**Background**
Our research group is preparing an experiment in remote maintenance on the outside of a space station. We need a robot with two arms that changes tools, turns fasteners, mates connectors and handles blankets. We build two a year: one flies, and one stays on the ground for rehearsals.

**Goals**
- Both hands work on one unit in front of the robot.
- Each arm reaches at least 1.3 m from its shoulder's mounting face to its fingertips, and can move its elbow aside while the hand stays still.
- It carries a 3 kg tool and pushes with 30 N at full stretch.
- It grips objects up to 35 mm wide with 80 N.
- Any joint makes a half turn within 15 s.
- Operators see each hand's work and the whole site, also in the dark.
- For short ground tests, a stretched arm lifts its payload against gravity. Without power it stays where it is.

**Constraints**
- The host is a flat aluminium panel with M8 inserts where we ask for them. It takes up to 100 W of heat.
- Without the arms: 1.2 m by 0.65 m on the panel, 950 mm high. Total mass: 100 kg.
- Supply: 120 V DC, 870 W. Data: gigabit Ethernet. The host's two stop lines must work without software.
- Vacuum, sun and shadow, and launch vibration. Nothing on a moving arm may snag.
- Hardware for one robot should cost under €300,000, without qualification tests.
- The maker is a precision machine shop. Its turned diameters scatter by 0.05 mm or more, and two robots a year can't repay moulds or casting patterns.

---

**What the arms must hold**

In orbit the loads are small. From the shoulder pitch axis to the jaw tips I need 505 + 483 + 414 = 1402 mm, so 30 N asks 42 N m there. The shoulder roll axis sees about 45 N m, because the drums sit beside each other. The elbow sees 30 N x 0.9 m = 27 N m.

The ground test sizes the joints. I estimate 185 N m at the shoulder and 90 at the elbow for a stretched arm with 3 kg. A size 20 strain wave gear peaks at 120 N m, which serves the elbow but not the shoulder; size 25 peaks at 229. Size 25 everywhere would hang needless mass at the wrist, and a size for each axis would multiply programs and spares. So axes 1 to 3 are size 25 and axes 4 to 7 are size 20. Planetary gears cost less, but 3 arc minutes of backlash at the shoulder is 1.2 mm at the jaws.

Six axes would place a hand, but they fix the elbow with it. The seventh lets the elbow swing clear.

The half turn in 15 s needs 12°/s. Even the 15°/s that I plan for the large joints is only 400 rpm at the motor through 160:1, so I can take the high ratio. It also multiplies the brakes: 2.5 N m becomes 400 at a shoulder, and 1.2 becomes 192 at an elbow.

**One joint, fourteen times**

Each joint is one module, housed in a drum or in the neck of a link, 118 or 102 mm across. From the seam inward come the crossed roller bearing, gear, frameless motor, brake and ring-shaped drive board. Gears, motors, brakes and bearings are catalogue parts, which the cost aim demands.

Both rings of the output bearing have titanium seats. Over 60 K, an aluminium seat 106 mm across would part from the steel ring by about 0.08 mm; titanium stays within about 0.01, so the preload holds from shadow to sun.

The gear bears about 0.02 mm of runout, far less than the lathe's scatter. I therefore turn or grind each close pilot to its measured mate, with 0.002 mm of radial play. The aluminium bores go on warm: 40 K opens a 110 mm bore by 0.1 mm. The price is matched pairs that can't be interchanged. Even so, the plays alone can bring the wave generator to 0.019 mm, so each module's runout has to be measured on the bench. Sun loosens the fit: over 60 K the motor housing's 85 mm skirt parts from its steel spline by about 0.06 mm, and only the screws' friction keeps it centred. Whether that is enough must be worked out before release; if not, the housings become titanium.

Eight M6 screws on a 30 mm circle hold the large flexspline by friction: 8 x 14.6 kN x 0.15 x 15 mm = 263 N m. That is close to the peak, so two dowels add about 128. Their holes are reamed through flexspline and flange together, since holes made apart wouldn't agree.

There is no air to cool the motor bridge, so an aluminium post leads its heat past the brake into the motor's end shield. Foil heaters keep the grease warm in shadow.

**The harness goes through the middle**

External loops would be simple to replace, but they can snag. A 6 mm harness runs through an 11 mm sleeve in every joint. Clips 168 mm apart confine the twist, about 1° per millimetre at full travel. A pin in a groove stops each joint at 173.5°, so the harness can't be wound up.

**Links and hands**

A closed tube would make the stiffest link, but I couldn't lay and tie a harness in it. The links are eight-sided, 120 and 104 mm across flats, in two milled halves of 7075 with walls mostly 2 mm thick. The upper arm's halves are identical, so one program makes both. Even with 185 N m, and the slots taken out of the section, its bending stress is about 12 MPa before local peaks. The drum housings are milled from block and bored. Castings would waste less metal, but ten housings a robot don't pay for patterns.

In the hand, one pinion drives two racks on miniature guideways. Gripping with 80 N takes 2 x 80 N x 9 mm = 1.44 N m of the motor's rated 2. The jaws are hardened 420 stainless, with a notch for a tool's lug and serrations for what has none. A six-axis force sensor sits behind the hand, and a camera and a lamp look out beside the jaws.

**A portal behind the box**

Standing the arms on the electronics box would save a frame, but the box would need heavy walls to carry them. Instead two pocketed legs, leaning 17°, carry an 18 mm bridge, with a 4 mm strut between them. Its 12 mm screws reach 8 mm into the legs; through a 9 mm strut they would reach only 3. All are flat 6061 stock; a welded tube frame would lose strength at its joints and still need machining. The cable head lies behind the bridge. Upright on top, its 202 mm would bring 818 mm to 1020, over the height limit.

The shoulders are 230 mm apart so that both hands meet on one unit. A second drum reaches 110 + 210 = 320 mm from its roll axis, so the shoulders can strike each other within their travel. Room for both to point inward would take more than 640 mm between them. I keep them close and leave the separation to the controller.

The box is three routed tiers on tie rods: converter, switch board, computer. Only the lowest holds 120 V. Its converter loses 84 W, so it stands through a window in the tier's floor, on graphite foil on the base plate. Each arm's supply wires have their own electronic fuses. One stop line opens a switch in the motor rails; the other releases a latch that drops every motor bridge and brake. One camera unit looks up from the lid and another stands at the side, each with two lamps.

**Putting it together**

The splines are meshed in the open, before the wave generator enters. The motor then slides on while its tail is turned by hand; brake, board and harness follow, and the module runs on the bench. Each tee-shaped drum is bolted on empty, so a straight driver reaches its screws through the drum or past it. Then its module goes in, is plugged, and gets its cap. For service, the caps open the drums' boards and the hatch opens the hand's. The head box closes last, over both harnesses.

**Check against the brief**

- Reach: met, 98 + 1402 = 1500 mm from the first seam, and the mounting face lies 22 mm behind that. Elbow free to move: met by the seventh axis.
- Both hands on one unit: within reach, with 1500 mm an arm from shoulders 230 mm apart. That the arms stay clear of each other there isn't shown; the controller's keep-out limits, also for the shoulder clash above, have still to be worked out.
- 3 kg and 30 N in orbit: met, 45 N m against 87 rated at the shoulder and 27 against 52 at the elbow.
- Grip: met, 40 mm of opening, and 80 N within the motor's rating.
- Half turn: met, 12 s at the slowest joints.
- Sight: cameras and lamps are in place; the views are to be tested.
- Ground lift: not met at the drawn weight, and to be tested. 185 and 90 N m lie under the peaks of 229 and 120 but over the ratings, so long tests need offloading. That reckons with 21 kg an arm; at the 27 kg that the drawn pieces suggest, the shoulder would ask (185 - 41) x 27 / 21 + 41 = 226 N m, which leaves nothing for speeding up. Shoulder roll and pitch therefore need size 32 gears with motors to match, at the price of larger drums, more mass and a third joint size. The elbow would ask (90 - 26) x 27 / 21 + 26 = 108 N m, with 26 for the 3 kg at 0.9 m. That is close to its 120, so forearm and hand must be weighed before its size is settled. The brakes hold both loads.
- Footprint and height: met, about 1.06 by 0.55 m with the cables, and 818 mm. Sixteen 9 mm holes take the panel's M8 screws.
- Mass: not shown until the larger shoulder joints are drawn. I budget 75 kg, but the pieces as drawn add up to nearer 86, and the larger shoulder joints and the collars must fit into the 14 kg that are left; weighing will decide.
- Supply: to be tested. The converter's full 22 A at 36 V, with its loss, would draw 876 W, so the controller must share out the peaks.
- Panel heat: to be tested. The converter gives 84 W, which leaves 16 W for the computer, cameras and lamps; the other 31 W of their 47 must radiate to stay under 100, and I have yet to calculate whether the white cases manage that in the sun.
- Ethernet and stop lines: provided; the stop is to be tested.
- Snagging: not met as drawn, and to be tested with tethers and blankets. No cable runs outside the links, but the joint rings stand 10 mm proud of the drums, with screw heads behind them. A smooth split collar must cover each row of heads and slope down to the drum or neck; it has to leave open the vents, which begin 7.5 mm behind the ring, and come off for service. The heads take 4 mm of that, so a gentle slope needs the vents moved back. How the halves are held, and how they pass the upper arm's vent pads and the forearm's heel, has still to be worked out.
- Vacuum, temperature and launch: to be tested. The 1.5 mm floors of the box tiers and head box are what I'd watch. Only the brakes hold the arms at launch; the launcher's loads must show what hold-downs to add.
- Cost: not costed; parts and machining must be quoted and added up first. Catalogue drives, identical shells and no patterns serve it; the third joint size adds to it.

Three more weak spots are mine. The large flexspline joint holds 391 N m where its brake holds 400, so a hard blow could slip it slightly; a third dowel must add its 64 N m. The jaw rails sit in grooves with 0.01 mm of play a side, which need careful fitting. The frame's edges are mostly left sharp and must be broken by hand before anyone in a suit comes near.

**Weak shoulders, bare screw heads and a missing dowel**

The model that follows doesn't have these changes yet: it still shows the size 25 shoulders, the uncovered rings and only two dowels in the large flexspline. All three hold up the release, as both robots are built alike.

design.py (build123d, millimetres) builds the pieces and their assembly, and ends with product, the parts list, where each made piece names the folder of its shop programs. Part 1 of 4:

FILE: design.py
"""Dual-arm servicing robot for the outside of a space station: two seven-axis arms on a portal frame behind an avionics box."""

from collections import defaultdict
from dataclasses import dataclass
from math import acos, atan2, cos, degrees, hypot, pi, radians, sin, tan

from build123d import *


# ---------------------------------------------------------------- standard sizes
PITCH = {3: 0.5, 4: 0.7, 5: 0.8, 6: 1.0, 12: 1.5}
CLEARANCE = {3: 3.4, 4: 4.5, 5: 5.5, 6: 6.6}
TAP_DEPTH = {3: 6, 4: 10, 5: 10, 6: 14}  # of blind threads
CAP_HEAD = {3: 5.5, 4: 7, 5: 8.5, 6: 10}  # ISO 4762
BUTTON_HEAD = {3: (5.7, 1.65), 4: (7.6, 2.2), 5: (9.5, 2.75)}  # ISO 7380
SUNK_HEAD, SUNK_DEEP = 2.24, 0.3  # ISO 10642, times the thread; how far a head lies under a sliding face
KEY = {3: 2.5, 4: 3, 5: 4, 6: 5}
LEAD, EDGE = 0.5, 0.3  # lead-in chamfers: of bores and spigots, and of small seats
FIT, WIDE_FIT = 0.02, 0.05  # play of a pilot, on the radius: small ones, and those as wide as a drum
# A gear set bears 0.02 of runout. Three close pilots lie between its splines, which gives 0.012; three and the rear bearing's slip centre its wave generator, which gives 0.019.
CLOSE = 0.002  # on the radius: each of these pilots is turned or ground to suit its measured mate, and an aluminium bore is warmed by 40 K to go on, which widens it by a thousandth
BEARING_PRESS, BEARING_SLIP = 0.005, 0.01  # on the radius: a k5 journal; a seat in aluminium that still lets its steel ring slide in the cold
DOWEL_PRESS = 0.02  # the seat of a dowel is reamed this much under its size; the piece that it clocks has an H7 hole
NIP = 0.02  # the seat of a clamped bearing is faced this much narrower than its measured ring


# ---------------------------------------------------------------- joints
@dataclass(frozen=True)
class Joint:
    """One size of joint. z runs from the seam, where the next link's flange ends, into the drum; the side port points along x."""

    size: int  # of the strain wave gear
    drum: int
    length: int
    port_at: int
    port: int
    neck: int
    flats: int  # of the eight-sided link that this size sits in
    link_bore: int
    roller: int  # bore of the crossed roller bearing
    clamp_screws: int
    gear: int  # catalogue sizes of the cup-type gear set from here on
    gear_circle: int
    gear_screw: int
    gear_screw_length: int
    gear_pilot: int
    gear_width: float
    cup: float
    cup_at: int
    boss: int
    boss_bore: int
    boss_circle: int
    boss_screw: int
    boss_screw_length: int
    boss_pin: int
    stator: int  # catalogue sizes of the frameless motor
    stator_bore: int
    brake: float  # N m at the rotor
    brake_length: int
    brake_screw_length: int
    rated: int  # N m
    peak: int

    ring = property(lambda j: j.drum + 2 * RING_STEP)
    bolt_radius = property(lambda j: (j.drum + RING_STEP) / 2)
    bore = property(lambda j: j.drum - 2 * WALL)
    cap_at = property(lambda j: j.length - CAP_LENGTH)
    roller_outside = property(lambda j: j.roller + 2 * ROLLER_SECTION)
    shield = property(lambda j: j.stator + 15)
    shield_radius = property(lambda j: j.stator / 2 + 4)
    brake_back = property(lambda j: BRAKE_AT + j.brake_length)
    standoff = property(lambda j: BOARD_AT - j.brake_back)
    can = property(lambda j: j.gear / 2 + 2.5)
    gear_seat = property(lambda j: GEAR_BACK - j.gear_width)
    gear_floor = property(lambda j: j.gear_screw_length - j.gear_width + 0.5)
    hub = property(lambda j: j.roller / 2 - HUB_WALL)
    spigot_width = property(lambda j: j.flats - 2 * (WALL + LIP + SHELL_PLAY))


BIG = Joint(25, 118, 210, 98, 110, 100, 120, 104, 90, 12, 85, 75, 4, 16, 67, 10, 62.5, 16, 40, 20, 30, 6, 10, 4, 85, 53, 2.5, 24, 30, 87, 229)
SMALL = Joint(20, 102, 198, 90, 108, 86, 104, 87, 80, 8, 70, 62, 3, 12, 54, 7.5, 51, 21, 32, 16, 24, 5, 12, 3, 69, 42, 1.2, 16, 25, 52, 120)
RATIO = 160
WALL = 2  # drums, necks and link shells
RING_STEP = 10  # seam rings and flanges stand this far proud of the drum
RING_FRONT, RING_BACK, FLANGE_FRONT, FLANGE_BACK = 1, 11, 15, 22
RING_SCREWS, RING_START, COUNTERBORE = 8, 11.25, 7.5  # from this start a driver clears the corners of a link, and all but two screws clear the neck of a drum
PORT_ANGLES = (25, 77)  # in each quarter of an output flange: a driver passes through the drum behind it, or beside it
ACCESS = CLEARANCE[4]  # holes in line with the screws that a drum or its neck hides, for a straight driver
RING_PIN, RING_PIN_ANGLE, MODULE_SCREWS = 4, 45, 2  # a dowel clocks the module in its drum, and two screws hold it shut on the bench
OUTPUT_RIM, PORT_FLANGE = 5, 14  # behind the seam: the output flange's dark rim, and the back of the flange that is screwed to it
RECESS, SPIGOT, SPIGOT_WALL, PORT_RECESS = 2, 1.8, 4, 10  # the pilot between them
SPIGOT_TOP = SPIGOT - OUTPUT_RIM
STOP_PIN, STOP_GROOVE, STOP_DEEP, STOP_LUG = 5, 6, 3.5, 7  # the groove ends so many degrees each side of its lug, which stops a joint at 173.5 degrees
PIN_LENGTH = 14  # of that pin and of the module's dowel
BLEND = 10  # where the neck meets drum and flange
CAP_LENGTH, CAP_WALL, CAP_FACE, CAP_LAP, CAP_SCREWS, CAP_LAND = 32, 1.5, 2, 12, 6, 5.5
CAP_HOLE, CAP_HOLE_PITCH, FLUTE_FLOOR, FLUTE_ROUND, FLUTE_DEEP = 2, 8, 6, 4, 0.7
LAND_RUN = 4  # the cap's land runs on this far inside the drum
VENT, VENT_STATIONS, VENT_ROWS = 3, (31, 37, 47, 53), 8
VENT_PAD, VENT_PAD_AT = (16, 40, 3.5), 44  # on the neck of an upper arm each group of vents lies in a raised pad
# The stack inside every drum
ROLLER_AT, ROLLER_SECTION, SHOULDER, SEAM_COLLAR = 5, 8, 2.5, 2
ROLLER_BACK = ROLLER_AT + ROLLER_SECTION
HUB_FRONT, HUB_STEP, HUB_WALL, CLAMP_THICK, LABYRINTH = 8.5, 3, 9, 5, 0.3
BOSS_THICK, BOSS_SCREWS, BOSS_PIN_LENGTH, SPLINE_SCREWS = 3, 8, 8, 16
WAVE_AT, GEAR_BACK, GEAR_STEP, WEB_FRONT, WEB_BACK = 42, 50, 3, 58.5, 62
MOTOR_FLANGE, MOTOR_FLANGE_WIDTH, MOTOR_SCREWS = 3, 7, 6
LOBE_AT, LOBE_RAMP, LOBE_WIDTH, LOBE_ROOT, LOBE_SKIN = 79, 10, 9, 3.5, 0.2
BALL_BORE, BALL_OUTSIDE, BALL_WIDTH = 25, 37, 7
FRONT_BALL_AT, REAR_BALL_AT, SPRING_HEIGHT, BALL_LIP = 53, 92, 1, 34
KEEPER, KEEPER_THICK, KEEPER_CIRCLE, KEEPER_SCREWS = 53, 2, 44, 3
STATOR_AT, STATOR_LENGTH, ROTOR_AT, ROTOR_LENGTH, ROTOR_BORE = 63, 28, 68, 18, 30
SHIELD_AT, SHIELD_BACK, SHIELD_SCREWS, SHIELD_START = 94, 97, 3, 30
BRAKE, BRAKE_AT, BRAKE_RADIUS, BRAKE_SCREWS = 56, 102, 24, 3
SHAFT_BORE, SHAFT_SEAT, SHAFT_FLAT, SHAFT_TAIL, TAIL_BUSH = 16, 22, 10.2, 20, 6
WAVE_SEAT_END, BRAKE_HUB_AT = FRONT_BALL_AT + 0.2, BRAKE_AT + 1
CIRCLIP, CIRCLIP_GROOVE, CIRCLIP_GROOVE_WIDTH, SHAFT_FRONT = 1.2, 21, 1.3, WAVE_AT - 3  # DIN 471 for a shaft of 22
STANDOFF, STANDOFF_START = 12, 60
BOARD, BOARD_AT, BOARD_HOLE, BOARD_THICK, BOARD_FLAT = 84, 138, 17, 1.6, 34  # a plug passes the flat on its way from the port to the cap
HEAD_RADIUS, HEAD_SIZE, HEAD_GAP = 14.5, (8, 10, 4), 0.6  # encoder read heads
ENCODER, ENCODER_THICK, MOTOR_ENCODER_THICK, ENCODER_HUB, ENCODER_HUB_LENGTH = 34, 5, 7, 30, 7
HUB_SLIT, HUB_SEAT, HUB_SCREW_RADIUS = 1, 4.5, 10.5
SHAFT_END, OUTPUT_ENCODER_AT = BOARD_AT - HEAD_SIZE[2] - HEAD_GAP, BOARD_AT + BOARD_THICK + HEAD_SIZE[2] + HEAD_GAP
ENCODER_AT, SLEEVE_END = SHAFT_END - MOTOR_ENCODER_THICK, OUTPUT_ENCODER_AT + ENCODER_THICK + ENCODER_HUB_LENGTH
SLEEVE, SLEEVE_BORE, SLEEVE_SEAT, SLEEVE_STEP = 15, 11, 13, OUTPUT_ENCODER_AT - 1
JOURNAL, JOURNAL_PLAY, JOURNAL_AT = 14, 0.08, SHAFT_END - TAIL_BUSH - 3  # turned on the sleeve, where the rotor's tail bush runs; the play is on the diameter
CHIP, CHIP_RADIUS, GAP_PAD, PAD_SQUEEZE = (16, 11, 3.5), 28, (13, 8, 1), 0.2  # the motor bridge, whose slug lies on a heat post
CHIP_ROOM = CHIP[2] + GAP_PAD[2] - PAD_SQUEEZE
POST_ANGLE, POST_IN, POST_OUT, POST_WIDTH, POST_ARM, POST_FOOT, POST_SCREWS = 240, BRAKE / 2 + 0.3, 38, 10, (21, 3.5), (25, 3), (32, 15.5)
POST_TOP = BOARD_AT - CHIP_ROOM
HEATER_AT, HEATER_LENGTH, HEATER_SPAN, FOIL = 49, 30, 160, 0.5
MOTOR_LEAD_RADIUS, MOTOR_LEAD_HOLE, LEAD_LINER, PHASE_WIRE, WIRE, PIN_PITCH = 31, 4.5, 3.5, 1.4, 1, 3
SOCKETS = {"sleeve": (36, 60), "link": (35, 300), "motor": (35, 195), "brake": (35, 168), "heater": (35, 100)}  # radius, angle; the first two face the cap
SOCKET_HEIGHT, HARNESS, HARNESS_BEND = 9, 6, 18
BRACKET, BRACKET_FOOT, BRACKET_STANDOFF = 1.5, (8, 50), 20  # one at each end of the sleeve holds the harness in a clip
CLIP_RADIUS, CLIP_BAND, CLIP_REACH, CLIP_TAB, CLIP_AT = HARNESS / 2 + 1.5, 9, 9.5, 1.2, 8.5
BRACKET_HEIGHT, BRACKET_AT = CLIP_AT + CLIP_BAND / 2, BOARD_AT + BOARD_THICK + BRACKET_STANDOFF
COAX, COAX_COUPLER = 1.8, 22

# ---------------------------------------------------------------- links
UPPER_ARM, FOREARM, FOREARM_OFFSET = 395, 375, 66
ELBOW_PORT, ELBOW_COLLAR = 88, 5
NECK_ROUND, SHELL_AT, SHELL_LAP, SHELL_SCREW_PITCH = 52, 74, 14, 22
LIP, LIP_HEIGHT, SHELL_PLAY = 3.5, 9, 0.05
SLOTS, SLOT_FIRST, SLOT_PITCH, SLOT_LENGTH, SLOT_WIDTH = 5, 114, 42, 36, 5
END_SLOT, END_SLOT_AT = (44, 3), 290  # the upper arm has a longer, narrower one beside its last
SEAM_SCREWS = (108, 163, 218, 273)
LINK_TIES = (219, 261)  # the harness is tied to the floor of each link, between its slots
FOREARM_HEEL, FOREARM_BORE, SPOT_FACE = 80, 92, 13
GUARD, GUARD_AT, GUARD_SCREW_PITCH, GUARD_SEAT = (48, 22, 7), 302, 24, 3
COVER_VENT_AT, COVER_HOLE, COVER_HOLES = 118, 4, [(y, z) for y in (-14, 14) for z in (150, 265)]
UPPER_SHELL_END = UPPER_ARM - ELBOW_PORT

# ---------------------------------------------------------------- hand: z runs from the seam to the jaws, the camera is on the -x side
HAND = [(-104, -60), (-12, -108), (56, -98), (100, -48), (100, 48), (56, 98), (-12, 108), (-104, 60)]
COLLAR, SENSOR, SENSOR_LENGTH, SENSOR_BORE, SENSOR_CIRCLE, SENSOR_SCREWS = 15, 110, 30, 24, 76, 6
COLLAR_FLOOR, COLLAR_SEAT, SENSOR_SEAT = 8, 10, 33  # behind the seam: its recess, and the seats of its screws and of the sensor's
TOOL_CIRCLE, TOOL_PILOT, TOOL_DOWEL = 50, 31.5, 6  # ISO 9409-1-50-4-M6
CONE_AT, CONE_INSET, CONE_ANGLE, CONE_FLOOR = COLLAR + SENSOR_LENGTH, 40, 30, 5
CONE_TOP = CONE_AT + CONE_INSET / tan(radians(CONE_ANGLE))
FACE, FACE_THICK, RIM, RIM_INSET = 248, 3, 9, 7
CONE_ROOM, CONE_CORNER = CONE_INSET - RIM_INSET, 11
CONE_RIM = 10  # from the skin to the inside at the hatch's screws, where the corners thicken the rim
CONE_ROOM_TOP = CONE_AT + CONE_FLOOR + CONE_ROOM / tan(radians(CONE_ANGLE))
FACE_BACK = FACE - FACE_THICK
SKIN, SKIN_BEND, SKIN_GAP, SKIN_HOLE = 2, 2, 2, 4
FRONT_SCREWS = {0: (-32, 0, 32), 1: (0,), 3: (-28, 28), 5: (0,), 6: (-32, 0, 32), 7: (-45, -15, 15, 45)}  # facet: places along it
REAR_SCREWS = {0: (0,), 1: (0,), 3: (0,), 5: (0,), 6: (0,), 7: (-45, 45)}
SIDE_FACETS, SIDE_HOLES = (1, 5), {3: [(11 * k, 224) for k in range(-2, 3)], 8: [(0, 160)], 4: [(0, 144)]}  # diameter: places along the facet and in z
HATCH_FACET, PAD, PAD_HEIGHT, PAD_AT = 7, (64, 62), 5, 170
HAND_BOARD, HAND_BOARD_SCREWS, HAND_BOARD_AT, HAND_CHIP = (92, 84), (52, 50), 174, (0, 7)
CARRIER, CARRIER_FOOT, CARRIER_BACK, CARRIER_THICK, CARRIER_HEAD, CARRIER_SCREWS = 66, 142, -21, 3, (13.5, 10), (-29.5, 24)
HAND_SOCKETS = {"in": (0, -33), "motor": (0, -13), "sensor": (-37, 0), "contacts": (37, 0), "camera": (-11, 34), "lamp": (11, 34)}
TOOL_POINT, JAW_TIP = 305, 324
MODULE, PINION_TEETH, PINION_HUB, PINION_BORE, GRIP_SHAFT = 1, 18, 14, 6.03, 6  # the bore is reamed over, as hardening moves it
PINION_RADIUS = MODULE * PINION_TEETH / 2
PINION_KEY, KEY_LENGTH, KEY_SEAT, KEYWAY = 2, 10, 1.2, 1  # DIN 6885 A, with its depths in shaft and hub
RACK_HEIGHT, RACK_BACK, RACK_END, RACK_HEAD, RACK_HEAD_LENGTH, RACK_GAPS = 8, 19, -22, 38, 24, range(-6, 5)
RACK_PLAY, RACK_SEAT = 0.5, 4  # a rack rides on its carriage and touches neither plate nor guide
# A groove locates each rail, and two lips each rack. With the motor's pilot the mesh strays by 0.16 at most, and its backlash allows 0.2.
GUIDE_FIT, RAIL_GROOVE, RACK_LIP, RACK_BACKLASH = 0.01, 1.2, (13, 1.5), 0.1  # play on each side; the groove's depth; a lip's outside and height
RACK_AT, RACK_MIDDLE = FACE + RACK_PLAY, RACK_HEAD + RACK_HEAD_LENGTH / 2
RAIL, RAIL_PITCH, CARRIAGE, CARRIAGE_SCREWS, CARRIAGE_BODY, GUIDEWAY = (9, 62, 6.5), 20, (20, 40, 8), (15, 16), 30, 10  # a miniature guideway of size 9
RAIL_AT, TROUGH, TROUGH_WALL, TROUGH_NECK = RACK_AT - GUIDEWAY, (27, 66), 2.5, 40
JAW_OPEN, JAW_STROKE, JAW_WIDTH, JAW_SCREW_PITCH, JAW_FOOT = 6, 20, 24, 12, 9
SERRATION, SERRATION_ROWS, SERRATION_FILES = 0.5, [*range(268, 297, 2), *range(314, 321, 2)], (-4, 0, 4)
RAIL_Y = RACK_MIDDLE + JAW_STROKE / 2 - JAW_OPEN
JAW_SEAT = FACE + RACK_HEIGHT + JAW_FOOT
JAW_HOLE, JAW_HOLE_AT = 14, (JAW_OPEN + 13, JAW_SEAT + 14)
JAW_REACH = RACK_HEAD + RACK_HEAD_LENGTH + JAW_STROKE - JAW_OPEN
GUIDE, GUIDE_HEIGHT, GUIDE_SCREWS = (52, 184), 11, (45, 130)
GRIP_MOTOR, GRIP_MOTOR_LENGTH, GRIP_MOTOR_CIRCLE, GRIP_MOTOR_PILOT, GRIP_MOTOR_AT = 36, 92, 30, 21, 240
GRIP_HEATER_AT = GRIP_MOTOR_AT - HEATER_LENGTH - 7
WINDOW_X, WINDOW_FRAME, WINDOW, WINDOW_BASE, WINDOW_SCREWS = -62, (46, 108), (32, 84), 5, (34, 98)
HAND_LENS, HAND_LENS_Y, HAND_LAMP_Y, HAND_CAMERA_SCREWS = 16, -18, 20, 24
CONTACT_X, LEAD_HOLE = 38, 8
TOOL_BUSHES, TOOL_BUSH_LENGTH, TOOL_BUSH_BOSS = {-30: (6, 10), 30: (8, 12)}, 10, 19  # y: bore and outside; a tool's two unequal pins key it and take its torque
TOOL_BUSH_AT, BUSH_WASHER, BUSH_SCREW_GAP = FACE_BACK - RIM, (9, 0.8), 3  # each is pressed in from behind up to a lip, and a screw's washer laps its back

# ---------------------------------------------------------------- base
PLATE, PLATE_CORNERS = 10, [(-470, -392), (580, -392), (580, -246), (386, -246), (386, -98), (468, -16), (468, 134), (-470, 134)]
# The plate is solid under the converter. The converter's 84 W cross it to the four nearest bolts of the host, which leaves its case about 23 K warmer than the host.
PLATE_BOX_WINDOW = [(105, -338), (340, -338), (366, -312), (366, -122), (340, -96), (105, -96)]  # one on each side of the converter
PLATE_REAR_WINDOW, PLATE_SIDE_WINDOW = [(56, -44), (90, -78), (385, -78), (385, 110)], [(-446, -360), (-386, -360), (-386, -90), (-446, -90)]  # the rear one's right half
HOST_HOLE, HOST_HOLES = 9, [(x, y) for x in (-456, -248, 248) for y in (-378, 122)] + [(-456, -60), (398, -378), (398, -60), (456, 122), (566, -378), (566, -260), (-60, -362), (60, -362), (-40, -60), (40, -60)]
BOX, BOX_FRONT, BOX_CORNER, TIER, TIERS, LID = (750, 260), -346, 20, 68, 3, 3
BOX_Y, BOX_TOP = BOX_FRONT + BOX[1] / 2, PLATE + TIERS * TIER + LID
TIER_WALL, TIER_FLOOR, TIER_CORNER, RIB, RIB_HEIGHT, RIBS = 2.5, 1.5, 46, 8, 8, (-235, -90, 90, 235)
LID_SCREWS, LID_BOSS, TIER_PIN, TIER_PIN_LENGTH, TIER_PIN_DEEP, TIER_PIN_AT = (180, 250), 10, 4, 10, 7, (355, 124)  # bosses in the long walls hold the lid down round the cradle
ROD_INSET, UNIT_SCREWS, UNIT, FLOOR_HOLE, FLOOR_HOLE_X = 11, (180, 100), (196, 120), 25, 165
TIER_SLOT = 1  # of the two holes that take a tier's dowels, one is a slot, longer by this along the line between them
CONVERTER_WINDOW, THERMAL_FOIL = (202, 126, 10.5), 0.2  # the converter stands on the base plate itself, through the lowest floor
SLEEVE_NUT, SLEEVE_NUT_LENGTH, SLEEVE_NUT_HOLE, ROD = 7, 15, 7.2, 210
EARTH_AT, TERMINAL, LOCK_WASHER, TIE_X, TIE_Z, TIE_LIFT, CAMERA_CABLE = (RIBS[-1], 90), 0.8, 0.4, (170, 10), 44, 3.5, 5
UNIT_END, SWITCH_SOCKET_HEIGHT, SWITCH_SOCKETS = 82, 11, {"supply": (78, -8), "stop": (78, 12), "arms": (78, 38), "computer": (78, -32)}
PLUG_THREAD, PLUG_HOLE, BOX_PLUG_X, BOX_PLUG_Z = 20, 20.5, 290, 36
FILTER, FILTER_X, FILTER_Z, FILTER_HOLE = 27, (-142, 45), 24, 12
STOP_X, STOP, STOP_CHEEK, STOP_FOOT, STOP_SCREW_Y = range(-350, 351, 175), (36, 36, 40), 6, 6, -24
SHOULDER_X, SHOULDER_Z = 115, 690
MOUNT, MOUNT_BORE, MOUNT_PILOT, MOUNT_CIRCLE, MOUNT_SCREWS, MOUNT_FLOOR = 22, 76, 82, 96, 8, 11
BRIDGE, BRIDGE_TOP, BRIDGE_HALF, BRIDGE_WEB = 18, 818, 164, 4
BRIDGE_ARCH = [(55, 502), (200, 459)]
BRIDGE_KNEE, BRIDGE_SEAT = 500, 8
BRIDGE_POCKETS = [[(-44, 509), (-44, 527), (44, 527), (44, 509)], [(-44, 533), (-44, 604), (44, 604), (44, 533)]]
BRIDGE_SIDE_POCKETS = [[(50, 510), (50, 527), (120, 527), (120, 490)], [(50, 533), (50, 604), (120, 604), (120, 533)],
                       [(126, 488), (126, 527), (243, 527), (251, 502), (199, 467)], [(126, 533), (126, 604), (219, 604), (241, 533)]]
BRIDGE_HOLLOWS = [((356, 120, 30, 0, SHOULDER_Z), BRIDGE_SEAT), ((280, 44, 12, 0, 787), BRIDGE_WEB)]  # in its back, and what they leave
BRIDGE_WINDOW = (80, 110, 20, 0, SHOULDER_Z)
BRIDGE_HOLE, BRIDGE_HOLES = 7, [(x, 546) for x in (-14, 14)]
COUPLING, COUPLING_AT = (36, 20, 12), (15, 787, 65)  # their middle in x and z, and half their distance
LEG_LEAN, LEG_TOP_X, LEG_TOP_Z, LEG_THICK, LEG_FRONT, LEG_TOP, LEG_FOOT = 17, 188, 770, 25, 14, 34, 114
LEG_LENGTH = (LEG_TOP_Z - PLATE) / cos(radians(LEG_LEAN))
LEG_POCKETS, LEG_WEB, LEG_RIB = [(36, 262, 6), (274, 470, 14), (482, 750, 6)], 4, 6  # a pocket: from, to, and the rib in front of it
LEG_SCREWS, FOOT_SCREWS = (24, 96, 168, 240), (20, 60, 100)
STRUT, STRUT_Z, STRUT_THICK, STRUT_SCREW_PITCH = 50, 387, 4, 15
STRUT_THREAD = 9  # in a leg's front rib, which keeps a wall behind the drill's point
HEAD_BOX, HEAD_BOX_Z, HEAD_BOX_DEEP, HEAD_BOX_CORNER, HEAD_BOX_INSET = (326, 202), 716, 48, 30, 7
HEAD_PLUG = (50, 24)  # above the middle of the head box, and behind its rim
CLIPS = (300, 440)  # along the leg
TRUNK, CLIP_LOOP, PLUG_LENGTH, PLUG_TAIL, GLAND, GLAND_LENGTH = 18, (18, 39), 52, 15, 12, 22


@dataclass(frozen=True)
class Camera:
    """A camera unit with a lamp on each side of its window. It looks along z; its rim is at z = 0."""

    width: int
    height: int
    depth: int
    window: tuple
    lamp: tuple
    lamp_x: int

    screws = property(lambda c: (c.width - 13, c.height - 13))
    window_screws = property(lambda c: (c.window[0] + 6, c.height - 12))


TOP_CAMERA = Camera(208, 92, 62, (124, 74), (26, 52), 80)
SIDE_CAMERA = Camera(136, 68, 40, (66, 46), (20, 40), 47)
CAMERA_WALL, CAMERA_FLOOR, CAMERA_CORNER, CAMERA_INNER_CORNER, BEZEL, RETAINER = 3, 4, 6, 22, 5, 2
GLASS, GLASS_LAP, GLASS_PLAY, GASKET, GASKET_PLAY, GASKET_SQUEEZE = 2, 2.5, 0.4, 1, 0.1, 0.2  # each window floats between two gaskets behind the lip of its bezel
GLASS_SEAT = GLASS + 2 * (GASKET - GASKET_SQUEEZE)
CAMERA_VENTS = (36, 12, -42)  # four small holes in each end of the top camera: their pitch across and along, and their middle
CAMERA_SCREWS, CAMERA_FLANGE, CAMERA_BODY, CAMERA_LEAD_X = (28, 44), 3, (34, 32, 22), -62
TOP_CAMERA_AT, TOP_CAMERA_TILT = (0, -255, 311), 30
CRADLE, CRADLE_Y, CRADLE_BACK, CRADLE_SCREWS, CRADLE_RELIEF = 70, (-270, -160), 78, (50, 76), 14
CRADLE_WINDOW = [(-211, 236), (-165, 236), (-165, 282), (-180, 282)]
SIDE_CAMERA_AT, SIDE_CAMERA_YAW, SIDE_CAMERA_TILT = (490, -343, 240), 12, 12
POD, POD_WALL, POD_END, POD_CORNER, POD_COVER = (96, 50, 210), 7, 8, 7, 2
ENCODER_UNIT, ENCODER_UNIT_SCREWS = (70, 130), (60, 120)
STAND, STAND_WEB, STAND_BEAM, STAND_POST, STAND_SCREWS, POD_SCREWS, POD_SCREWS_AT = 50, 4, 14, (-8, 78), (30, 60), (26, 70), 85

POSE = {"near": (-55, -90, -32, 103, -132, 31, -19), "far": (70, 91, 49, -108, 126, -48, 22)}
TRAVEL = (170, 120, 170, 160, 170, 120, 170)
SPEED = (15, 15, 15, 15, 20, 20, 20)
AXES = ("shoulder roll", "shoulder pitch", "upper arm roll", "elbow", "forearm roll", "wrist pitch", "hand roll")
LINKS = ("first drum", "second drum", "upper arm", "forearm", "first wrist drum", "second wrist drum", "hand")
ABOVE_WORK = {"near": (-22, 13, 14, -9, 40, 11, 30), "far": (16, -20, -23, 17, -26, -5, -20)}
ON_WORK = {"near": (-20, 24, 21, -18, 39, 12, 0), "far": (16, -29, -31, 24, -24, -5, 0)}
FLIP, HALF_TURN = Rot(180, 0, 0), Rot(0, 0, 180)
ABOVE, BELOW = (Align.CENTER, Align.CENTER, Align.MIN), (Align.CENTER, Align.CENTER, Align.MAX)


# ================================================================ sketches, patterns and holes
def outline(points, plane=Plane.XY):
    """A closed sketch through the points. A third number chamfers that corner, or rounds it if it is negative."""
    with BuildSketch(plane) as sketch:
        with BuildLine():
            Polyline(*[p[:2] for p in points], close=True)
        make_face()
        for x, y, size in (p for p in points if len(p) == 3):
            corner = sketch.vertices().sort_by_distance((x, y, 0))[0]
            chamfer(corner, size) if size > 0 else fillet(corner, -size)
    face = sketch.sketch.face()
    return face if face.normal_at().dot(plane.z_dir) > 0 else -face


def section(points):
    """Half the section of a round piece, as (radius, z)."""
    return outline(points, Plane.XZ)


def rounded(points, radius):
    return [(x, y, -radius) for x, y in points]


def rectangle(width, height, radius, x=0, y=0):
    return rounded([(x + a * width / 2, y + b * height / 2) for a, b in ((-1, -1), (1, -1), (1, 1), (-1, 1))], radius)


def inset(points, by):
    """The corners of an anticlockwise polygon whose sides have moved inward."""
    corners = []
    for before, at, after in zip(points[-1:] + points[:-1], points, points[1:] + points[:1]):
        a, b = ((Vector(q) - Vector(p)).normalized().rotate(Axis.Z, 90) for p, q in ((before, at), (at, after)))
        corners.append(tuple(Vector(at) + (a + b) * (by / (1 + a.dot(b))))[:2])
    return corners


def octagon(flats):
    return [polar(flats / 2 / cos(pi / 8), 22.5 + 45 * k) for k in range(8)]


def bevel(j):
    """How far a slanted face of a link cuts into its square."""
    return j.flats / 2 * (1 - tan(pi / 8))


def polar(radius, angle):
    return radius * cos(radians(angle)), radius * sin(radians(angle))


def circle(count, radius, z, start=0, facing=1):
    """Places on a bolt circle; their z points out of the work, up or down."""
    return [Pos(*polar(radius, start + 360 * k / count), z) * Rot(90 - 90 * facing, 0, 0) for k in range(count)]


def grid(size, z, x=0, y=0, facing=1):
    return [Pos(a, b, z) * Rot(90 - 90 * facing, 0, 0) for a, b, _ in rectangle(*size, 0, x, y)]


def spokes(angles, radius, z):
    """Places on a rim; their z points away from the axis."""
    return [Rot(0, 0, angle) * Pos(radius, 0, z) * Rot(0, 90, 0) for angle in angles]


def around(count, start=0):
    return [start + 360 * k / count for k in range(count)]


def within(frame, places):
    return [frame * place for place in places]


def sunk(places, depth):
    return [place * Pos(0, 0, -depth) for place in places]


def holes(places, diameter, depth):
    with Locations(*places):
        Cylinder(diameter / 2, depth, align=BELOW, mode=Mode.SUBTRACT)


def drill_depth(size, thread=0):
    return (thread or TAP_DEPTH[size]) + 3 * PITCH[size]


def tapped(places, size, thread=0):
    """Blind threads with the run-out of their core holes."""
    holes(places, size, thread or TAP_DEPTH[size])
    holes(places, size - PITCH[size], drill_depth(size, thread))


def countersunk(places, size, depth, lower=0):
    holes(places, CLEARANCE[size], depth)
    height = (SUNK_HEAD - 1) * size / 2 + lower + LEAD
    with Locations(*sunk(places, -LEAD)):
        Cone(size / 2, size / 2 + height, height, align=BELOW, mode=Mode.SUBTRACT)


def disc(diameter, low, high, mode=Mode.ADD):
    with Locations((0, 0, low)):
        Cylinder(diameter / 2, high - low, align=ABOVE, mode=mode)


def level(z):
    return Plane.XY.offset(z)


def make_ring(bore, outside, low, high, edge=EDGE):
    with BuildPart() as ring:
        revolve(section([(bore / 2, low, edge), (outside / 2, low, edge), (outside / 2, high, edge), (bore / 2, high, edge)]), Axis.Z)
    return ring.part


def make_race(bore, outside, low, high, inner):
    """One ring of a rolling bearing."""
    middle, row, way = (low + high) / 2, (outside - bore) / 8, -1 if inner else 1  # the row of balls or rollers is a ridge on the inner ring
    seat, gap = (bore if inner else outside) / 2, (bore + outside) / 4 - row / 2 + way * 0.03
    with BuildPart() as race:
        revolve(section([(seat, low, EDGE), (gap, low), (gap, middle - row), (gap + row, middle), (gap, middle + row), (gap, high), (seat, high, EDGE)]), Axis.Z)
    return race.part


# ================================================================ drums
def port_frame(j, reach=None):
    """The face of a drum's side port; its z points out."""
    return Pos(reach or j.port, 0, j.port_at) * Rot(0, 90, 0)


def ring_places(j, z, facing=1):
    """The bolt circle that holds a module in its drum or link."""
    return circle(RING_SCREWS, j.bolt_radius, z, RING_START, facing)


def port_places(j, z, facing=1):
    """The bolt circle of an output flange, and of what is screwed to it."""
    angles = sorted(turn + side * angle for angle in PORT_ANGLES for turn, side in ((0, 1), (180, -1), (180, 1), (360, -1)))
    return [place for angle in angles for place in circle(1, j.bolt_radius, z, angle, facing)]


def under_neck(j, places):
    return [place for place in places if place.position.X > 0 and abs(place.position.Y) < j.neck / 2]


def behind_drum(j, places):
    return [place for place in places if abs(place.position.Y) < j.drum / 2]


def ring_pin_place(j, z, facing=1):
    return circle(1, j.bolt_radius, z, RING_PIN_ANGLE, facing)


def stop_pin_place(j, z, facing=1):
    """One pin clocks a link on its output flange, and its other end runs in the seam ring's groove."""
    return circle(1, j.bolt_radius, z, 0, facing)


def cap_places(j, radius):
    return spokes(around(CAP_SCREWS), radius, j.cap_at + CAP_LAP / 2)


def vent_places(j, angles):
    return [Rot(0, 0, angle) * Pos(j.drum / 2 + 1, side * VENT_ROWS / 2, z) * Rot(0, 90, 0) for angle in angles for side in (-1, 1) for z in VENT_STATIONS]


def spigot_section(j):
    """What centres a link in the recess of an output flange."""
    return [(j.drum / 2 - WIDE_FIT, SPIGOT_TOP, EDGE), (j.drum / 2 - WIDE_FIT, -OUTPUT_RIM)]


def port_room(j, bore, back):
    """What a port's blank gives up: the room of the output flange, and the bore behind it."""
    return [(0, 0), (0, -back), (bore / 2, -back), (bore / 2, SPIGOT_TOP), *spigot_section(j), (j.ring / 2 + 1, -OUTPUT_RIM), (j.ring / 2 + 1, 0)]


def port_holes(j, places, depth, frame=Location()):
    holes(within(frame, places), CLEARANCE[4], depth)
    holes(within(frame, stop_pin_place(j, -OUTPUT_RIM)), STOP_PIN, depth)


def flange_holes(j, turn=Location()):
    """For the screws and the dowel of the module that a drum or neck holds."""
    holes(ring_places(j, FLANGE_BACK), CLEARANCE[4], FLANGE_BACK - FLANGE_FRONT)
    holes(within(turn, ring_pin_place(j, FLANGE_BACK)), RING_PIN, FLANGE_BACK - FLANGE_FRONT)


def drum_outside(j):
    spigot = j.drum / 2 - CAP_WALL - WIDE_FIT
    return [(j.ring / 2, FLANGE_FRONT, LEAD), (j.ring / 2, FLANGE_BACK), (j.drum / 2, FLANGE_BACK), (j.drum / 2, j.cap_at), (spigot, j.cap_at), (spigot, j.cap_at + CAP_LAP, LEAD)]


def drum_inside(j):
    land = j.drum / 2 - CAP_LAND
    return [(land, j.cap_at + CAP_LAP), (land, j.cap_at - LAND_RUN), (j.bore / 2, j.cap_at - LAND_RUN), (j.bore / 2, FLANGE_FRONT + LEAD), (j.bore / 2 + LEAD, FLANGE_FRONT)]


def make_drum(j, reach, flange, flange_thick):
    """What tee and elbow housings share: drum, neck, the blank of the port's flange, and the bore for the joint."""
    end, port = j.cap_at + CAP_LAP, Plane(port_frame(j, reach) * Rot(90, 0, 0))
    neck = [(0, 0), (flange / 2, 0), (flange / 2, -flange_thick), (j.neck / 2, -flange_thick, -BLEND), (j.neck / 2, -reach), (0, -reach)]
    with BuildPart() as drum:
        revolve(section([(0, FLANGE_FRONT), *drum_outside(j), (0, end)]), Axis.Z)
        revolve(outline(neck, port), Axis((0, 0, j.port_at), (1, 0, 0)))
        fillet([e for e in drum.edges() if e.geom_type not in (GeomType.LINE, GeomType.CIRCLE)], BLEND)
        revolve(section([(0, end), *drum_inside(j), (0, FLANGE_FRONT)]), Axis.Z, mode=Mode.SUBTRACT)
        flange_holes(j)
        holes(under_neck(j, ring_places(j, j.cap_at)), ACCESS, j.cap_at - FLANGE_BACK)
        holes(cap_places(j, j.drum / 2), 3, CAP_LAND + 1)
        holes(vent_places(j, (90, 270)), VENT, 2 * WALL + 1)
    return drum.part


def make_tee_housing(j):
    with BuildPart() as tee:
        add(make_drum(j, j.port, j.ring, PORT_FLANGE))
        room = outline(port_room(j, j.neck - 2 * WALL, j.port), Plane(port_frame(j) * Rot(90, 0, 0)))
        revolve(room, Axis((0, 0, j.port_at), (1, 0, 0)), mode=Mode.SUBTRACT)
        holes([port_frame(j)], j.drum - 2 * SPIGOT_WALL, PORT_RECESS)
        port_holes(j, port_places(j, -OUTPUT_RIM), PORT_FLANGE - OUTPUT_RIM, port_frame(j))
        holes(within(port_frame(j), behind_drum(j, port_places(j, -PORT_FLANGE))), ACCESS, j.port + j.drum / 2)
    return tee.part


def link_spigot(j):
    """The eight-sided spigot that a link's shells lie on, narrowed for their lips."""
    flats = j.flats - 2 * (WALL + SHELL_PLAY)
    side, half = flats / 2 * tan(pi / 8), j.spigot_width / 2
    corner = side + flats / 2 - half
    return [(flats / 2, -side), (flats / 2, side), (corner, half), (-corner, half), (-flats / 2, side), (-flats / 2, -side), (-corner, -half), (corner, -half)]


def shell_places(j, z, side):
    """Three pairs of screws hold each end of a shell."""
    return [place * Pos(0, y * SHELL_SCREW_PITCH / 2, 0) for place in spokes([side - 45, side, side + 45], j.flats / 2, z) for y in (-1, 1)]


def elbow_frame():
    return port_frame(SMALL, ELBOW_PORT)


def make_elbow_housing():
    frame, blank = elbow_frame(), BIG.flats / cos(pi / 8) + 1
    with BuildPart() as elbow:
        add(make_drum(SMALL, ELBOW_PORT, blank, ELBOW_COLLAR))
        collar = Plane(frame)
        with BuildSketch(collar):
            Circle(blank)
            RegularPolygon(BIG.flats / 2, 8, major_radius=False, rotation=22.5, mode=Mode.SUBTRACT)
        extrude(amount=-ELBOW_COLLAR - 1, mode=Mode.SUBTRACT)
        extrude(outline(link_spigot(BIG), collar), SHELL_LAP)
        holes([frame * Pos(0, 0, SHELL_LAP)], BIG.link_bore, SHELL_LAP + 2)
        holes([frame], SMALL.neck - 2 * WALL, ELBOW_PORT)
        holes(within(frame, shell_places(BIG, SHELL_LAP / 2, 0) + shell_places(BIG, SHELL_LAP / 2, 180)), 4, 12)
    return elbow.part


def cap_section(j):
    r = j.drum / 2
    return [(0, j.length), (r, j.length, -3), (r, j.cap_at, LEAD), (r - CAP_WALL, j.cap_at, LEAD), (r - CAP_WALL, j.length - CAP_FACE, -2), (0, j.length - CAP_FACE)]


def cap_holes(j):
    steps = [CAP_HOLE_PITCH * k for k in range(-5, 6)]
    return [Pos(x, y, j.length) for x in steps for y in steps if hypot(x, y) < 0.31 * j.drum]


def flutes(j):
    """Each screw of a cap sits at the end of a flat flute that runs out at the crown."""
    size = FLUTE_FLOOR + 2 * FLUTE_ROUND
    flute = rectangle(size, size, FLUTE_ROUND, j.drum / 2 - FLUTE_DEEP + size / 2)
    return [[(*tuple(Vector(x, y).rotate(Axis.Z, angle))[:2], corner) for x, y, corner in flute] for angle in around(CAP_SCREWS)]


def flute_length():
    return CAP_LENGTH - CAP_LAP / 2 + FLUTE_FLOOR / 2 + LEAD


def make_cap(j):
    with BuildPart() as cap:
        revolve(section(cap_section(j)), Axis.Z)
        for flute in flutes(j):
            extrude(outline(flute, level(j.length)), -flute_length(), mode=Mode.SUBTRACT)
        holes(cap_holes(j), CAP_HOLE, CAP_FACE)
        holes(cap_places(j, j.drum / 2), CLEARANCE[3], 2 * CAP_WALL)
    return cap.part


# ================================================================ joint modules
def seam_ring_section(j):
    seat, top = j.roller_outside / 2, ROLLER_BACK - 0.1
    collar = [(seat + SEAM_COLLAR, RING_BACK), (seat + SEAM_COLLAR, top, EDGE), (seat, top, EDGE)]  # centres the gear housing, and is turned in one chucking with the seat
    return [(seat - SHOULDER, RING_FRONT), (j.ring / 2, RING_FRONT, LEAD), (j.ring / 2, RING_BACK, EDGE), *collar, (seat, ROLLER_AT + NIP), (seat - SHOULDER, ROLLER_AT + NIP)]


def module_places(j, z):
    return circle(MODULE_SCREWS, j.bolt_radius, z, 90)


def make_seam_ring(j):
    """Seat and clamp of the output bearing's outer ring, with the groove of the joint's stop in its face."""
    groove = Plane.XZ.rotated((0, 0, STOP_LUG))
    with BuildPart() as ring:
        revolve(section(seam_ring_section(j)), Axis.Z)
        with BuildSketch(groove) as way_round, Locations((j.bolt_radius, RING_FRONT)):
            Rectangle(STOP_GROOVE, 2 * STOP_DEEP)
        revolve(way_round.sketch, Axis.Z, 360 - 2 * STOP_LUG, mode=Mode.SUBTRACT)
        holes([Pos(*polar(j.bolt_radius, side * STOP_LUG), RING_FRONT) * FLIP for side in (-1, 1)], STOP_GROOVE, STOP_DEEP)
        for places, diameter in ((ring_places(j, RING_BACK), 4), (module_places(j, RING_BACK), 3), (ring_pin_place(j, RING_BACK), RING_PIN - DOWEL_PRESS)):
            holes(places, diameter, RING_BACK)
    return ring.part


def gear_housing_section(j):
    collar, pilot, room, bore = j.roller_outside / 2 + SEAM_COLLAR + CLOSE, j.bore / 2 - WIDE_FIT, j.roller_outside / 2 - SHOULDER, j.gear_pilot / 2 + CLOSE
    floor = j.gear_seat - j.gear_floor
    outside = [(j.ring / 2, RING_BACK, EDGE), (j.ring / 2, FLANGE_FRONT, EDGE), (pilot, FLANGE_FRONT), (pilot, 20), (room + WALL, 25), (room + WALL, j.gear_seat, LEAD)]
    return outside + [(bore, j.gear_seat, LEAD), (bore, floor), (room, floor), (room, ROLLER_BACK), (collar, ROLLER_BACK), (collar, RING_BACK, EDGE)]


def gear_places(j, z):
    return circle(SPLINE_SCREWS, j.gear_circle / 2, z)


def motor_places(j, z):
    return circle(MOTOR_SCREWS, j.can + MOTOR_FLANGE_WIDTH / 2, z)


def make_gear_housing(j):
    """Clamps the output bearing's outer ring, and carries the circular spline on its back, where the mesh can be seen."""
    with BuildPart() as housing:
        revolve(section(gear_housing_section(j)), Axis.Z)
        holes(ring_places(j, FLANGE_FRONT), CLEARANCE[4], FLANGE_FRONT - RING_BACK)
        holes(ring_pin_place(j, FLANGE_FRONT), RING_PIN + 2 * WIDE_FIT, FLANGE_FRONT - RING_BACK)
        countersunk(module_places(j, FLANGE_FRONT), 3, FLANGE_FRONT - RING_BACK, SUNK_DEEP)
        holes(gear_places(j, j.gear_seat), j.gear_screw, j.gear_floor)
        holes(motor_places(j, j.gear_seat), 3, j.gear_floor)
    return housing.part


def motor_housing_section(j):
    flange, stator, skirt = j.can + MOTOR_FLANGE_WIDTH, j.stator / 2, j.gear / 2 + CLOSE
    ball, lip = BALL_OUTSIDE / 2 + CLOSE, FRONT_BALL_AT + BALL_WIDTH - NIP
    outside = [(flange, j.gear_seat, EDGE), (flange, j.gear_seat + MOTOR_FLANGE, EDGE), (j.can, j.gear_seat + MOTOR_FLANGE), (j.can, LOBE_AT), (j.shield / 2, LOBE_AT + LOBE_RAMP), (j.shield / 2, SHIELD_AT, LEAD)]
    motor = [(stator, SHIELD_AT, LEAD), (stator, STATOR_AT), (stator - 1.5, STATOR_AT), (stator - 1.5, WEB_BACK), (BALL_LIP / 2, WEB_BACK)]
    return outside + motor + [(BALL_LIP / 2, lip), (ball, lip), (ball, FRONT_BALL_AT, EDGE), (skirt, FRONT_BALL_AT), (skirt, j.gear_seat, LEAD)]


def shield_places(j, z):
    return circle(SHIELD_SCREWS, j.shield_radius, z, SHIELD_START)


def keeper_places(z):
    return circle(KEEPER_SCREWS, KEEPER_CIRCLE / 2, z, 0, -1)

def lobe_relief(j, z):
    """What lies between the three lobes for the end shield's screws; there a driver reaches the motor's flange."""
    with BuildSketch() as core:
        Circle(j.can + LOBE_SKIN)
        with PolarLocations(j.can, SHIELD_SCREWS, SHIELD_START):
            Rectangle(2 * LOBE_WIDTH, LOBE_WIDTH)
        fillet([v for v in core.vertices() if hypot(v.X, v.Y) < j.can + 1 and abs(v.Y) > 1], LOBE_ROOT)
    with BuildSketch(level(z)) as relief:
        Circle(j.ring / 2)
        add(core.sketch, mode=Mode.SUBTRACT)
    return relief.sketch


def make_motor_housing(j):
    """Its skirt is centred on the circular spline, and is bored in one chucking with the front bearing's seat."""
    with BuildPart() as housing:
        revolve(section(motor_housing_section(j)), Axis.Z)
        with BuildSketch(level(FRONT_BALL_AT)):  # room for the heads of the spline's screws
            Circle(j.gear / 2 - LEAD)
            Circle(KEEPER / 2, mode=Mode.SUBTRACT)
        extrude(amount=WEB_FRONT - FRONT_BALL_AT, mode=Mode.SUBTRACT)
        extrude(lobe_relief(j, LOBE_AT), SHIELD_AT - LOBE_AT, mode=Mode.SUBTRACT)
        holes(motor_places(j, j.gear_seat + MOTOR_FLANGE), CLEARANCE[3], MOTOR_FLANGE)
        holes(keeper_places(FRONT_BALL_AT), 3, WEB_BACK - FRONT_BALL_AT)
        tapped(shield_places(j, SHIELD_AT), 3)
    return housing.part


def make_bearing_keeper():
    """Clamps the outer ring of the rotor's front bearing."""
    with BuildPart() as keeper:
        disc(KEEPER, 0, KEEPER_THICK)
        disc(BALL_LIP, 0, KEEPER_THICK, Mode.SUBTRACT)
        countersunk(keeper_places(0), 3, KEEPER_THICK)
    return keeper.part


def output_flange_section(j):
    journal, pilot, top, floor = j.roller / 2, j.boss_bore / 2 - CLOSE, j.cup_at + BOSS_THICK, RECESS - OUTPUT_RIM
    lip, lip_top = j.roller_outside / 2 - SHOULDER - LABYRINTH, ROLLER_AT - 1  # a close gap inside the seam ring shields the bearing's seal
    rim = [(j.drum / 2, floor), (j.drum / 2, -OUTPUT_RIM, EDGE), (j.ring / 2, -OUTPUT_RIM, LEAD), (j.ring / 2, 0, LEAD), (lip, 0), (lip, lip_top), (journal + SHOULDER, lip_top)]
    outside = [(journal + SHOULDER, ROLLER_AT + NIP), (journal, ROLLER_AT + NIP), (journal, ROLLER_BACK, LEAD), (j.boss / 2, ROLLER_BACK), (j.boss / 2, j.cup_at), (pilot, j.cup_at), (pilot, top, EDGE)]
    inside = [(SLEEVE_SEAT / 2, top, EDGE), (SLEEVE_SEAT / 2, HUB_FRONT, LEAD), (j.hub, HUB_FRONT), (j.hub, HUB_STEP), (journal - 1, HUB_STEP), (journal + 2, 0), (journal + 2, floor)]
    return rim + outside + inside


def boss_places(j, z):
    return circle(BOSS_SCREWS, j.boss_circle / 2, z)


def boss_pin_places(j, z):
    return circle(2, j.boss / 2 - j.boss_pin / 2 - 1, z, 180 / BOSS_SCREWS)


def clamp_places(j, z):
    return circle(j.clamp_screws, j.roller / 2 - 5, z)


def make_output_flange(j):
    """Its rim is the dark band at each seam. Titanium grows as the steel rings of the bearing do, so their preload holds from shadow to sun."""
    with BuildPart() as flange:
        revolve(section(output_flange_section(j)), Axis.Z)
        holes(boss_places(j, j.cup_at), j.boss_screw, j.cup_at - HUB_FRONT)
        holes(boss_pin_places(j, j.cup_at), j.boss_pin - DOWEL_PRESS, j.cup_at - HUB_FRONT)
        holes(clamp_places(j, ROLLER_BACK), 4, ROLLER_BACK - HUB_STEP)
        holes(within(output_bracket_frame(), bracket_places(0)), 3, ROLLER_BACK - HUB_FRONT)
        holes(port_places(j, 0), 4, OUTPUT_RIM)
        holes(stop_pin_place(j, 0), STOP_PIN - DOWEL_PRESS, OUTPUT_RIM)
    return flange.part


def bearing_clamp_section(j):
    rim, back = j.roller / 2 + SHOULDER, ROLLER_BACK + CLAMP_THICK
    return [(j.hub, ROLLER_BACK, EDGE), (rim, ROLLER_BACK, EDGE), (rim, back, EDGE), (j.hub, back, EDGE)]


def make_bearing_clamp(j):
    with BuildPart() as clamp:
        revolve(section(bearing_clamp_section(j)), Axis.Z)
        holes(clamp_places(j, ROLLER_BACK + CLAMP_THICK), CLEARANCE[4], CLAMP_THICK)
    return clamp.part


def end_shield_section(j):
    pilot, ball, spring = j.stator / 2 - CLOSE, BALL_OUTSIDE / 2 + BEARING_SLIP, REAR_BALL_AT + BALL_WIDTH + SPRING_HEIGHT
    return [(ball, REAR_BALL_AT, EDGE), (pilot, REAR_BALL_AT, LEAD), (pilot, SHIELD_AT), (j.shield / 2, SHIELD_AT), (j.shield / 2, SHIELD_BACK, LEAD),
            (BRAKE / 2, SHIELD_BACK), (BRAKE / 2, BRAKE_AT, LEAD), (15.5, BRAKE_AT), (15.5, spring), (ball, spring)]


def brake_places(z, start=0):
    return circle(BRAKE_SCREWS, BRAKE_RADIUS, z, start)


def motor_lead_place():
    return Pos(*polar(MOTOR_LEAD_RADIUS, SOCKETS["motor"][1]), SHIELD_BACK)


def post_places(z):
    radius, angle = POST_SCREWS
    return [Pos(*polar(radius, side * angle), z) for side in (-1, 1)]


def make_end_shield(j):
    with BuildPart() as shield:
        revolve(section(end_shield_section(j)), Axis.Z)
        extrude(lobe_relief(j, SHIELD_AT), SHIELD_BACK - SHIELD_AT, mode=Mode.SUBTRACT)
        holes(shield_places(j, SHIELD_BACK), CLEARANCE[3], SHIELD_BACK - SHIELD_AT)
        holes(brake_places(BRAKE_AT), 3, BRAKE_AT - REAR_BALL_AT)
        holes([motor_lead_place()], MOTOR_LEAD_HOLE, SHIELD_BACK - REAR_BALL_AT)
        holes(within(Rot(0, 0, POST_ANGLE), post_places(SHIELD_BACK)), 3, SHIELD_BACK - REAR_BALL_AT)
    return shield.part


def post_side():
    """As (radius, z): its arm reaches in under the motor bridge."""
    under = POST_TOP - POST_ARM[1]
    return [(POST_IN, SHIELD_BACK), (POST_OUT, SHIELD_BACK), (POST_OUT, POST_TOP), (POST_ARM[0], POST_TOP), (POST_ARM[0], under), (POST_IN, under, -3.2)]


def post_foot():
    return [(POST_IN, SHIELD_BACK), (POST_OUT, SHIELD_BACK), (POST_OUT, SHIELD_BACK + POST_FOOT[1]), (POST_IN, SHIELD_BACK + POST_FOOT[1])]


def make_heat_post():
    """There is no air in a drum: the bridge's heat goes down this post, past the brake, into the end shield."""
    with BuildPart() as post:
        extrude(section(post_side()), POST_WIDTH / 2, both=True)
        extrude(section(post_foot()), POST_FOOT[0] / 2, both=True)
        holes(post_places(SHIELD_BACK + POST_FOOT[1]), CLEARANCE[3], POST_FOOT[1])
    return post.part


def make_lead_bush():
    with BuildPart() as bush:
        disc(MOTOR_LEAD_HOLE - 2 * FIT, REAR_BALL_AT - SHIELD_BACK - 0.5, 1)
        disc(LEAD_LINER, REAR_BALL_AT - SHIELD_BACK - 0.5, 1, Mode.SUBTRACT)
    return bush.part


def rotor_shaft_section(stock=0):
    """stock: what is left for grinding on both journals and on the wave generator's seat."""
    wave, journal = SHAFT_SEAT / 2 - CLOSE + stock, BALL_BORE / 2 + BEARING_PRESS + stock
    seat, rotor, ball_back = SHAFT_SEAT / 2 - FIT, ROTOR_BORE / 2 - FIT, FRONT_BALL_AT + BALL_WIDTH
    return [(SHAFT_BORE / 2, SHAFT_FRONT), (wave, SHAFT_FRONT, LEAD), (wave, WAVE_SEAT_END), (journal, WAVE_SEAT_END, EDGE), (journal, ball_back), (14, ball_back), (14, ROTOR_AT - 2), (17, ROTOR_AT - 2),
            (17, ROTOR_AT), (rotor, ROTOR_AT), (rotor, ROTOR_AT + ROTOR_LENGTH + 2, LEAD), (14, ROTOR_AT + ROTOR_LENGTH + 2), (14, REAR_BALL_AT), (journal, REAR_BALL_AT), (journal, BRAKE_HUB_AT, EDGE),
            (seat, BRAKE_HUB_AT), (seat, ENCODER_AT, EDGE), (SHAFT_TAIL / 2 - FIT, ENCODER_AT), (SHAFT_TAIL / 2 - FIT, SHAFT_END, EDGE), (SHAFT_BORE / 2, SHAFT_END)]


def flat(at, low, high, mode):
    """What lies beyond the flat of a rotor shaft's seat: cut from the shaft, and left in the bore of a hub."""
    with Locations((at + 0.75, 0, low)):
        Box(1.5, 10, high - low, align=ABOVE, mode=mode)


def make_rotor_shaft():
    with BuildPart() as shaft:
        revolve(section(rotor_shaft_section()), Axis.Z)
        with BuildSketch(level(WAVE_AT)):
            Circle(SHAFT_SEAT)
            Circle(CIRCLIP_GROOVE / 2, mode=Mode.SUBTRACT)
        extrude(amount=-CIRCLIP_GROOVE_WIDTH, mode=Mode.SUBTRACT)
        flat(SHAFT_FLAT - FIT, SHAFT_FRONT, WAVE_SEAT_END, Mode.SUBTRACT)
        flat(SHAFT_FLAT - FIT, BRAKE_HUB_AT, ENCODER_AT, Mode.SUBTRACT)
    return shaft.part


def make_circlip():
    with BuildPart() as clip:  # its lugs are left off
        with BuildSketch(level(WAVE_AT)):
            Circle(CIRCLIP_GROOVE / 2 + 2.8)
            Circle(CIRCLIP_GROOVE / 2, mode=Mode.SUBTRACT)
            Rectangle(SHAFT_SEAT, 3, align=(Align.MIN, Align.CENTER), mode=Mode.SUBTRACT)
        extrude(amount=-CIRCLIP)
    return clip.part


def cable_sleeve_section(j):
    seat, hub, journal = SLEEVE_SEAT / 2 - FIT, j.cup_at + BOSS_THICK, (JOURNAL - JOURNAL_PLAY) / 2
    tail = [(SLEEVE / 2, JOURNAL_AT), (journal, JOURNAL_AT), (journal, SLEEVE_STEP - 2), (seat, SLEEVE_STEP)]  # a cone leads the journal into its bush
    return [(SLEEVE_BORE / 2, HUB_FRONT), (seat, HUB_FRONT, EDGE), (seat, hub), (SLEEVE / 2, hub), *tail, (seat, SLEEVE_END, EDGE), (SLEEVE_BORE / 2, SLEEVE_END)]


def make_cable_sleeve(j):
    """Guards the harness inside the rotor, and turns the output encoder's ring."""
    with BuildPart() as sleeve:
        revolve(section(cable_sleeve_section(j)), Axis.Z)
    return sleeve.part


def output_bracket_frame():
    """In the dish of the output flange."""
    return Rot(0, 0, POST_ANGLE) * Pos(0, 0, HUB_FRONT) * FLIP


def case_bracket_frame():
    """On two standoffs over the board."""
    return Rot(0, 0, POST_ANGLE) * Pos(0, 0, BRACKET_AT)


def bracket_places(z):
    """Their x points away from the joint's axis."""
    return [Rot(0, 0, side * 180 / BRAKE_SCREWS) * Pos(BRAKE_RADIUS, 0, z) for side in (-1, 1)]


def bracket_foot():
    return rectangle(*BRACKET_FOOT, 3, bracket_places(0)[0].position.X)


def clip_frame():
    """On the bracket's tab, so that the clip's loop lies round the joint's axis."""
    return Plane((CLIP_RADIUS, CLIP_REACH, CLIP_AT), (0, -1, 0), (-1, 0, 0)).location


def make_harness_bracket():
    foot, back = bracket_places(0)[0].position.X, CLIP_RADIUS + BRACKET
    tab = [(foot, 0), (foot, BRACKET), (back, BRACKET, -BRACKET), (back, BRACKET_HEIGHT), (CLIP_RADIUS, BRACKET_HEIGHT), (CLIP_RADIUS, 0, -2 * BRACKET)]
    with BuildPart() as bracket:
        extrude(outline(bracket_foot()), BRACKET)
        extrude(outline(tab, Plane.XZ.offset(-CLIP_REACH)), CLIP_BAND / 2, both=True)
        holes([*bracket_places(BRACKET), clip_frame()], CLEARANCE[3], BRACKET)
    return bracket.part


def make_harness_clip():
    """Its screw draws the loop shut; the cushion is drawn as it is then squeezed on the harness."""
    with BuildPart() as clip:
        with BuildSketch(Plane.XZ):
            Polygon((-CLIP_BAND / 2, 0), (CLIP_REACH, 0), (CLIP_REACH, CLIP_TAB), (-CLIP_BAND / 2, CLIP_TAB), align=None)
            with Locations((CLIP_REACH, CLIP_RADIUS)):
                Circle(CLIP_RADIUS)
                Circle(HARNESS / 2, mode=Mode.SUBTRACT)
        extrude(amount=CLIP_BAND / 2, both=True)
        holes([Pos(0, 0, CLIP_TAB)], CLEARANCE[3], CLIP_TAB)
    return clip.part


def make_coax_coupler():
    with BuildPart() as coupler:
        Cylinder(HARNESS / 2, COAX_COUPLER)
        chamfer(coupler.edges().filter_by(GeomType.CIRCLE), 1)
    return coupler.part


def drive_board_frame():
    """Its chips face the motor, and its x runs out over the heat post."""
    return Rot(0, 0, POST_ANGLE) * Pos(0, 0, BOARD_AT + BOARD_THICK) * FLIP


def read_head_places():
    """On the board: one for the motor's ring, and two opposite for the output's, whose mean is free of the ring's runout."""
    return [Pos(-HEAD_RADIUS, 0, BOARD_THICK), *[Rot(0, 0, angle) * Pos(HEAD_RADIUS, 0, 0) * FLIP for angle in around(2, 90)]]


def drive_board_screws():
    return flat_holes(drive_board_frame(), brake_places(0, STANDOFF_START))


def make_drive_board():
    with BuildPart() as board:
        with BuildSketch():
            Circle(BOARD / 2)
            Circle(BOARD_HOLE / 2, mode=Mode.SUBTRACT)
            with Locations(Rot(0, 0, POST_ANGLE) * Pos(BOARD_FLAT + BOARD / 2, 0)):
                Rectangle(BOARD, BOARD, mode=Mode.SUBTRACT)
            with Locations(*drive_board_screws()):
                Circle(3.2 / 2, mode=Mode.SUBTRACT)
        extrude(amount=BOARD_THICK)
    return board.part


def make_flexspline(j):
    low, cup = j.cup_at, j.cup / 2
    with BuildPart() as spline:
        revolve(section([(j.boss_bore / 2, low), (j.boss / 2, low), (j.boss / 2, low + 1), (cup, low + 1, -1.6), (cup, GEAR_BACK), (cup - 0.6, GEAR_BACK), (cup - 0.6, low + 1.6, -1),
                         (j.boss / 2, low + 1.6), (j.boss / 2, low + BOSS_THICK), (j.boss_bore / 2, low + BOSS_THICK)]), Axis.Z)
        holes(boss_places(j, low + BOSS_THICK), CLEARANCE[j.boss_screw], BOSS_THICK)
        holes(boss_pin_places(j, low + BOSS_THICK), j.boss_pin, BOSS_THICK)  # ordered without these: they are drilled and reamed together with its output flange
    return spline.part
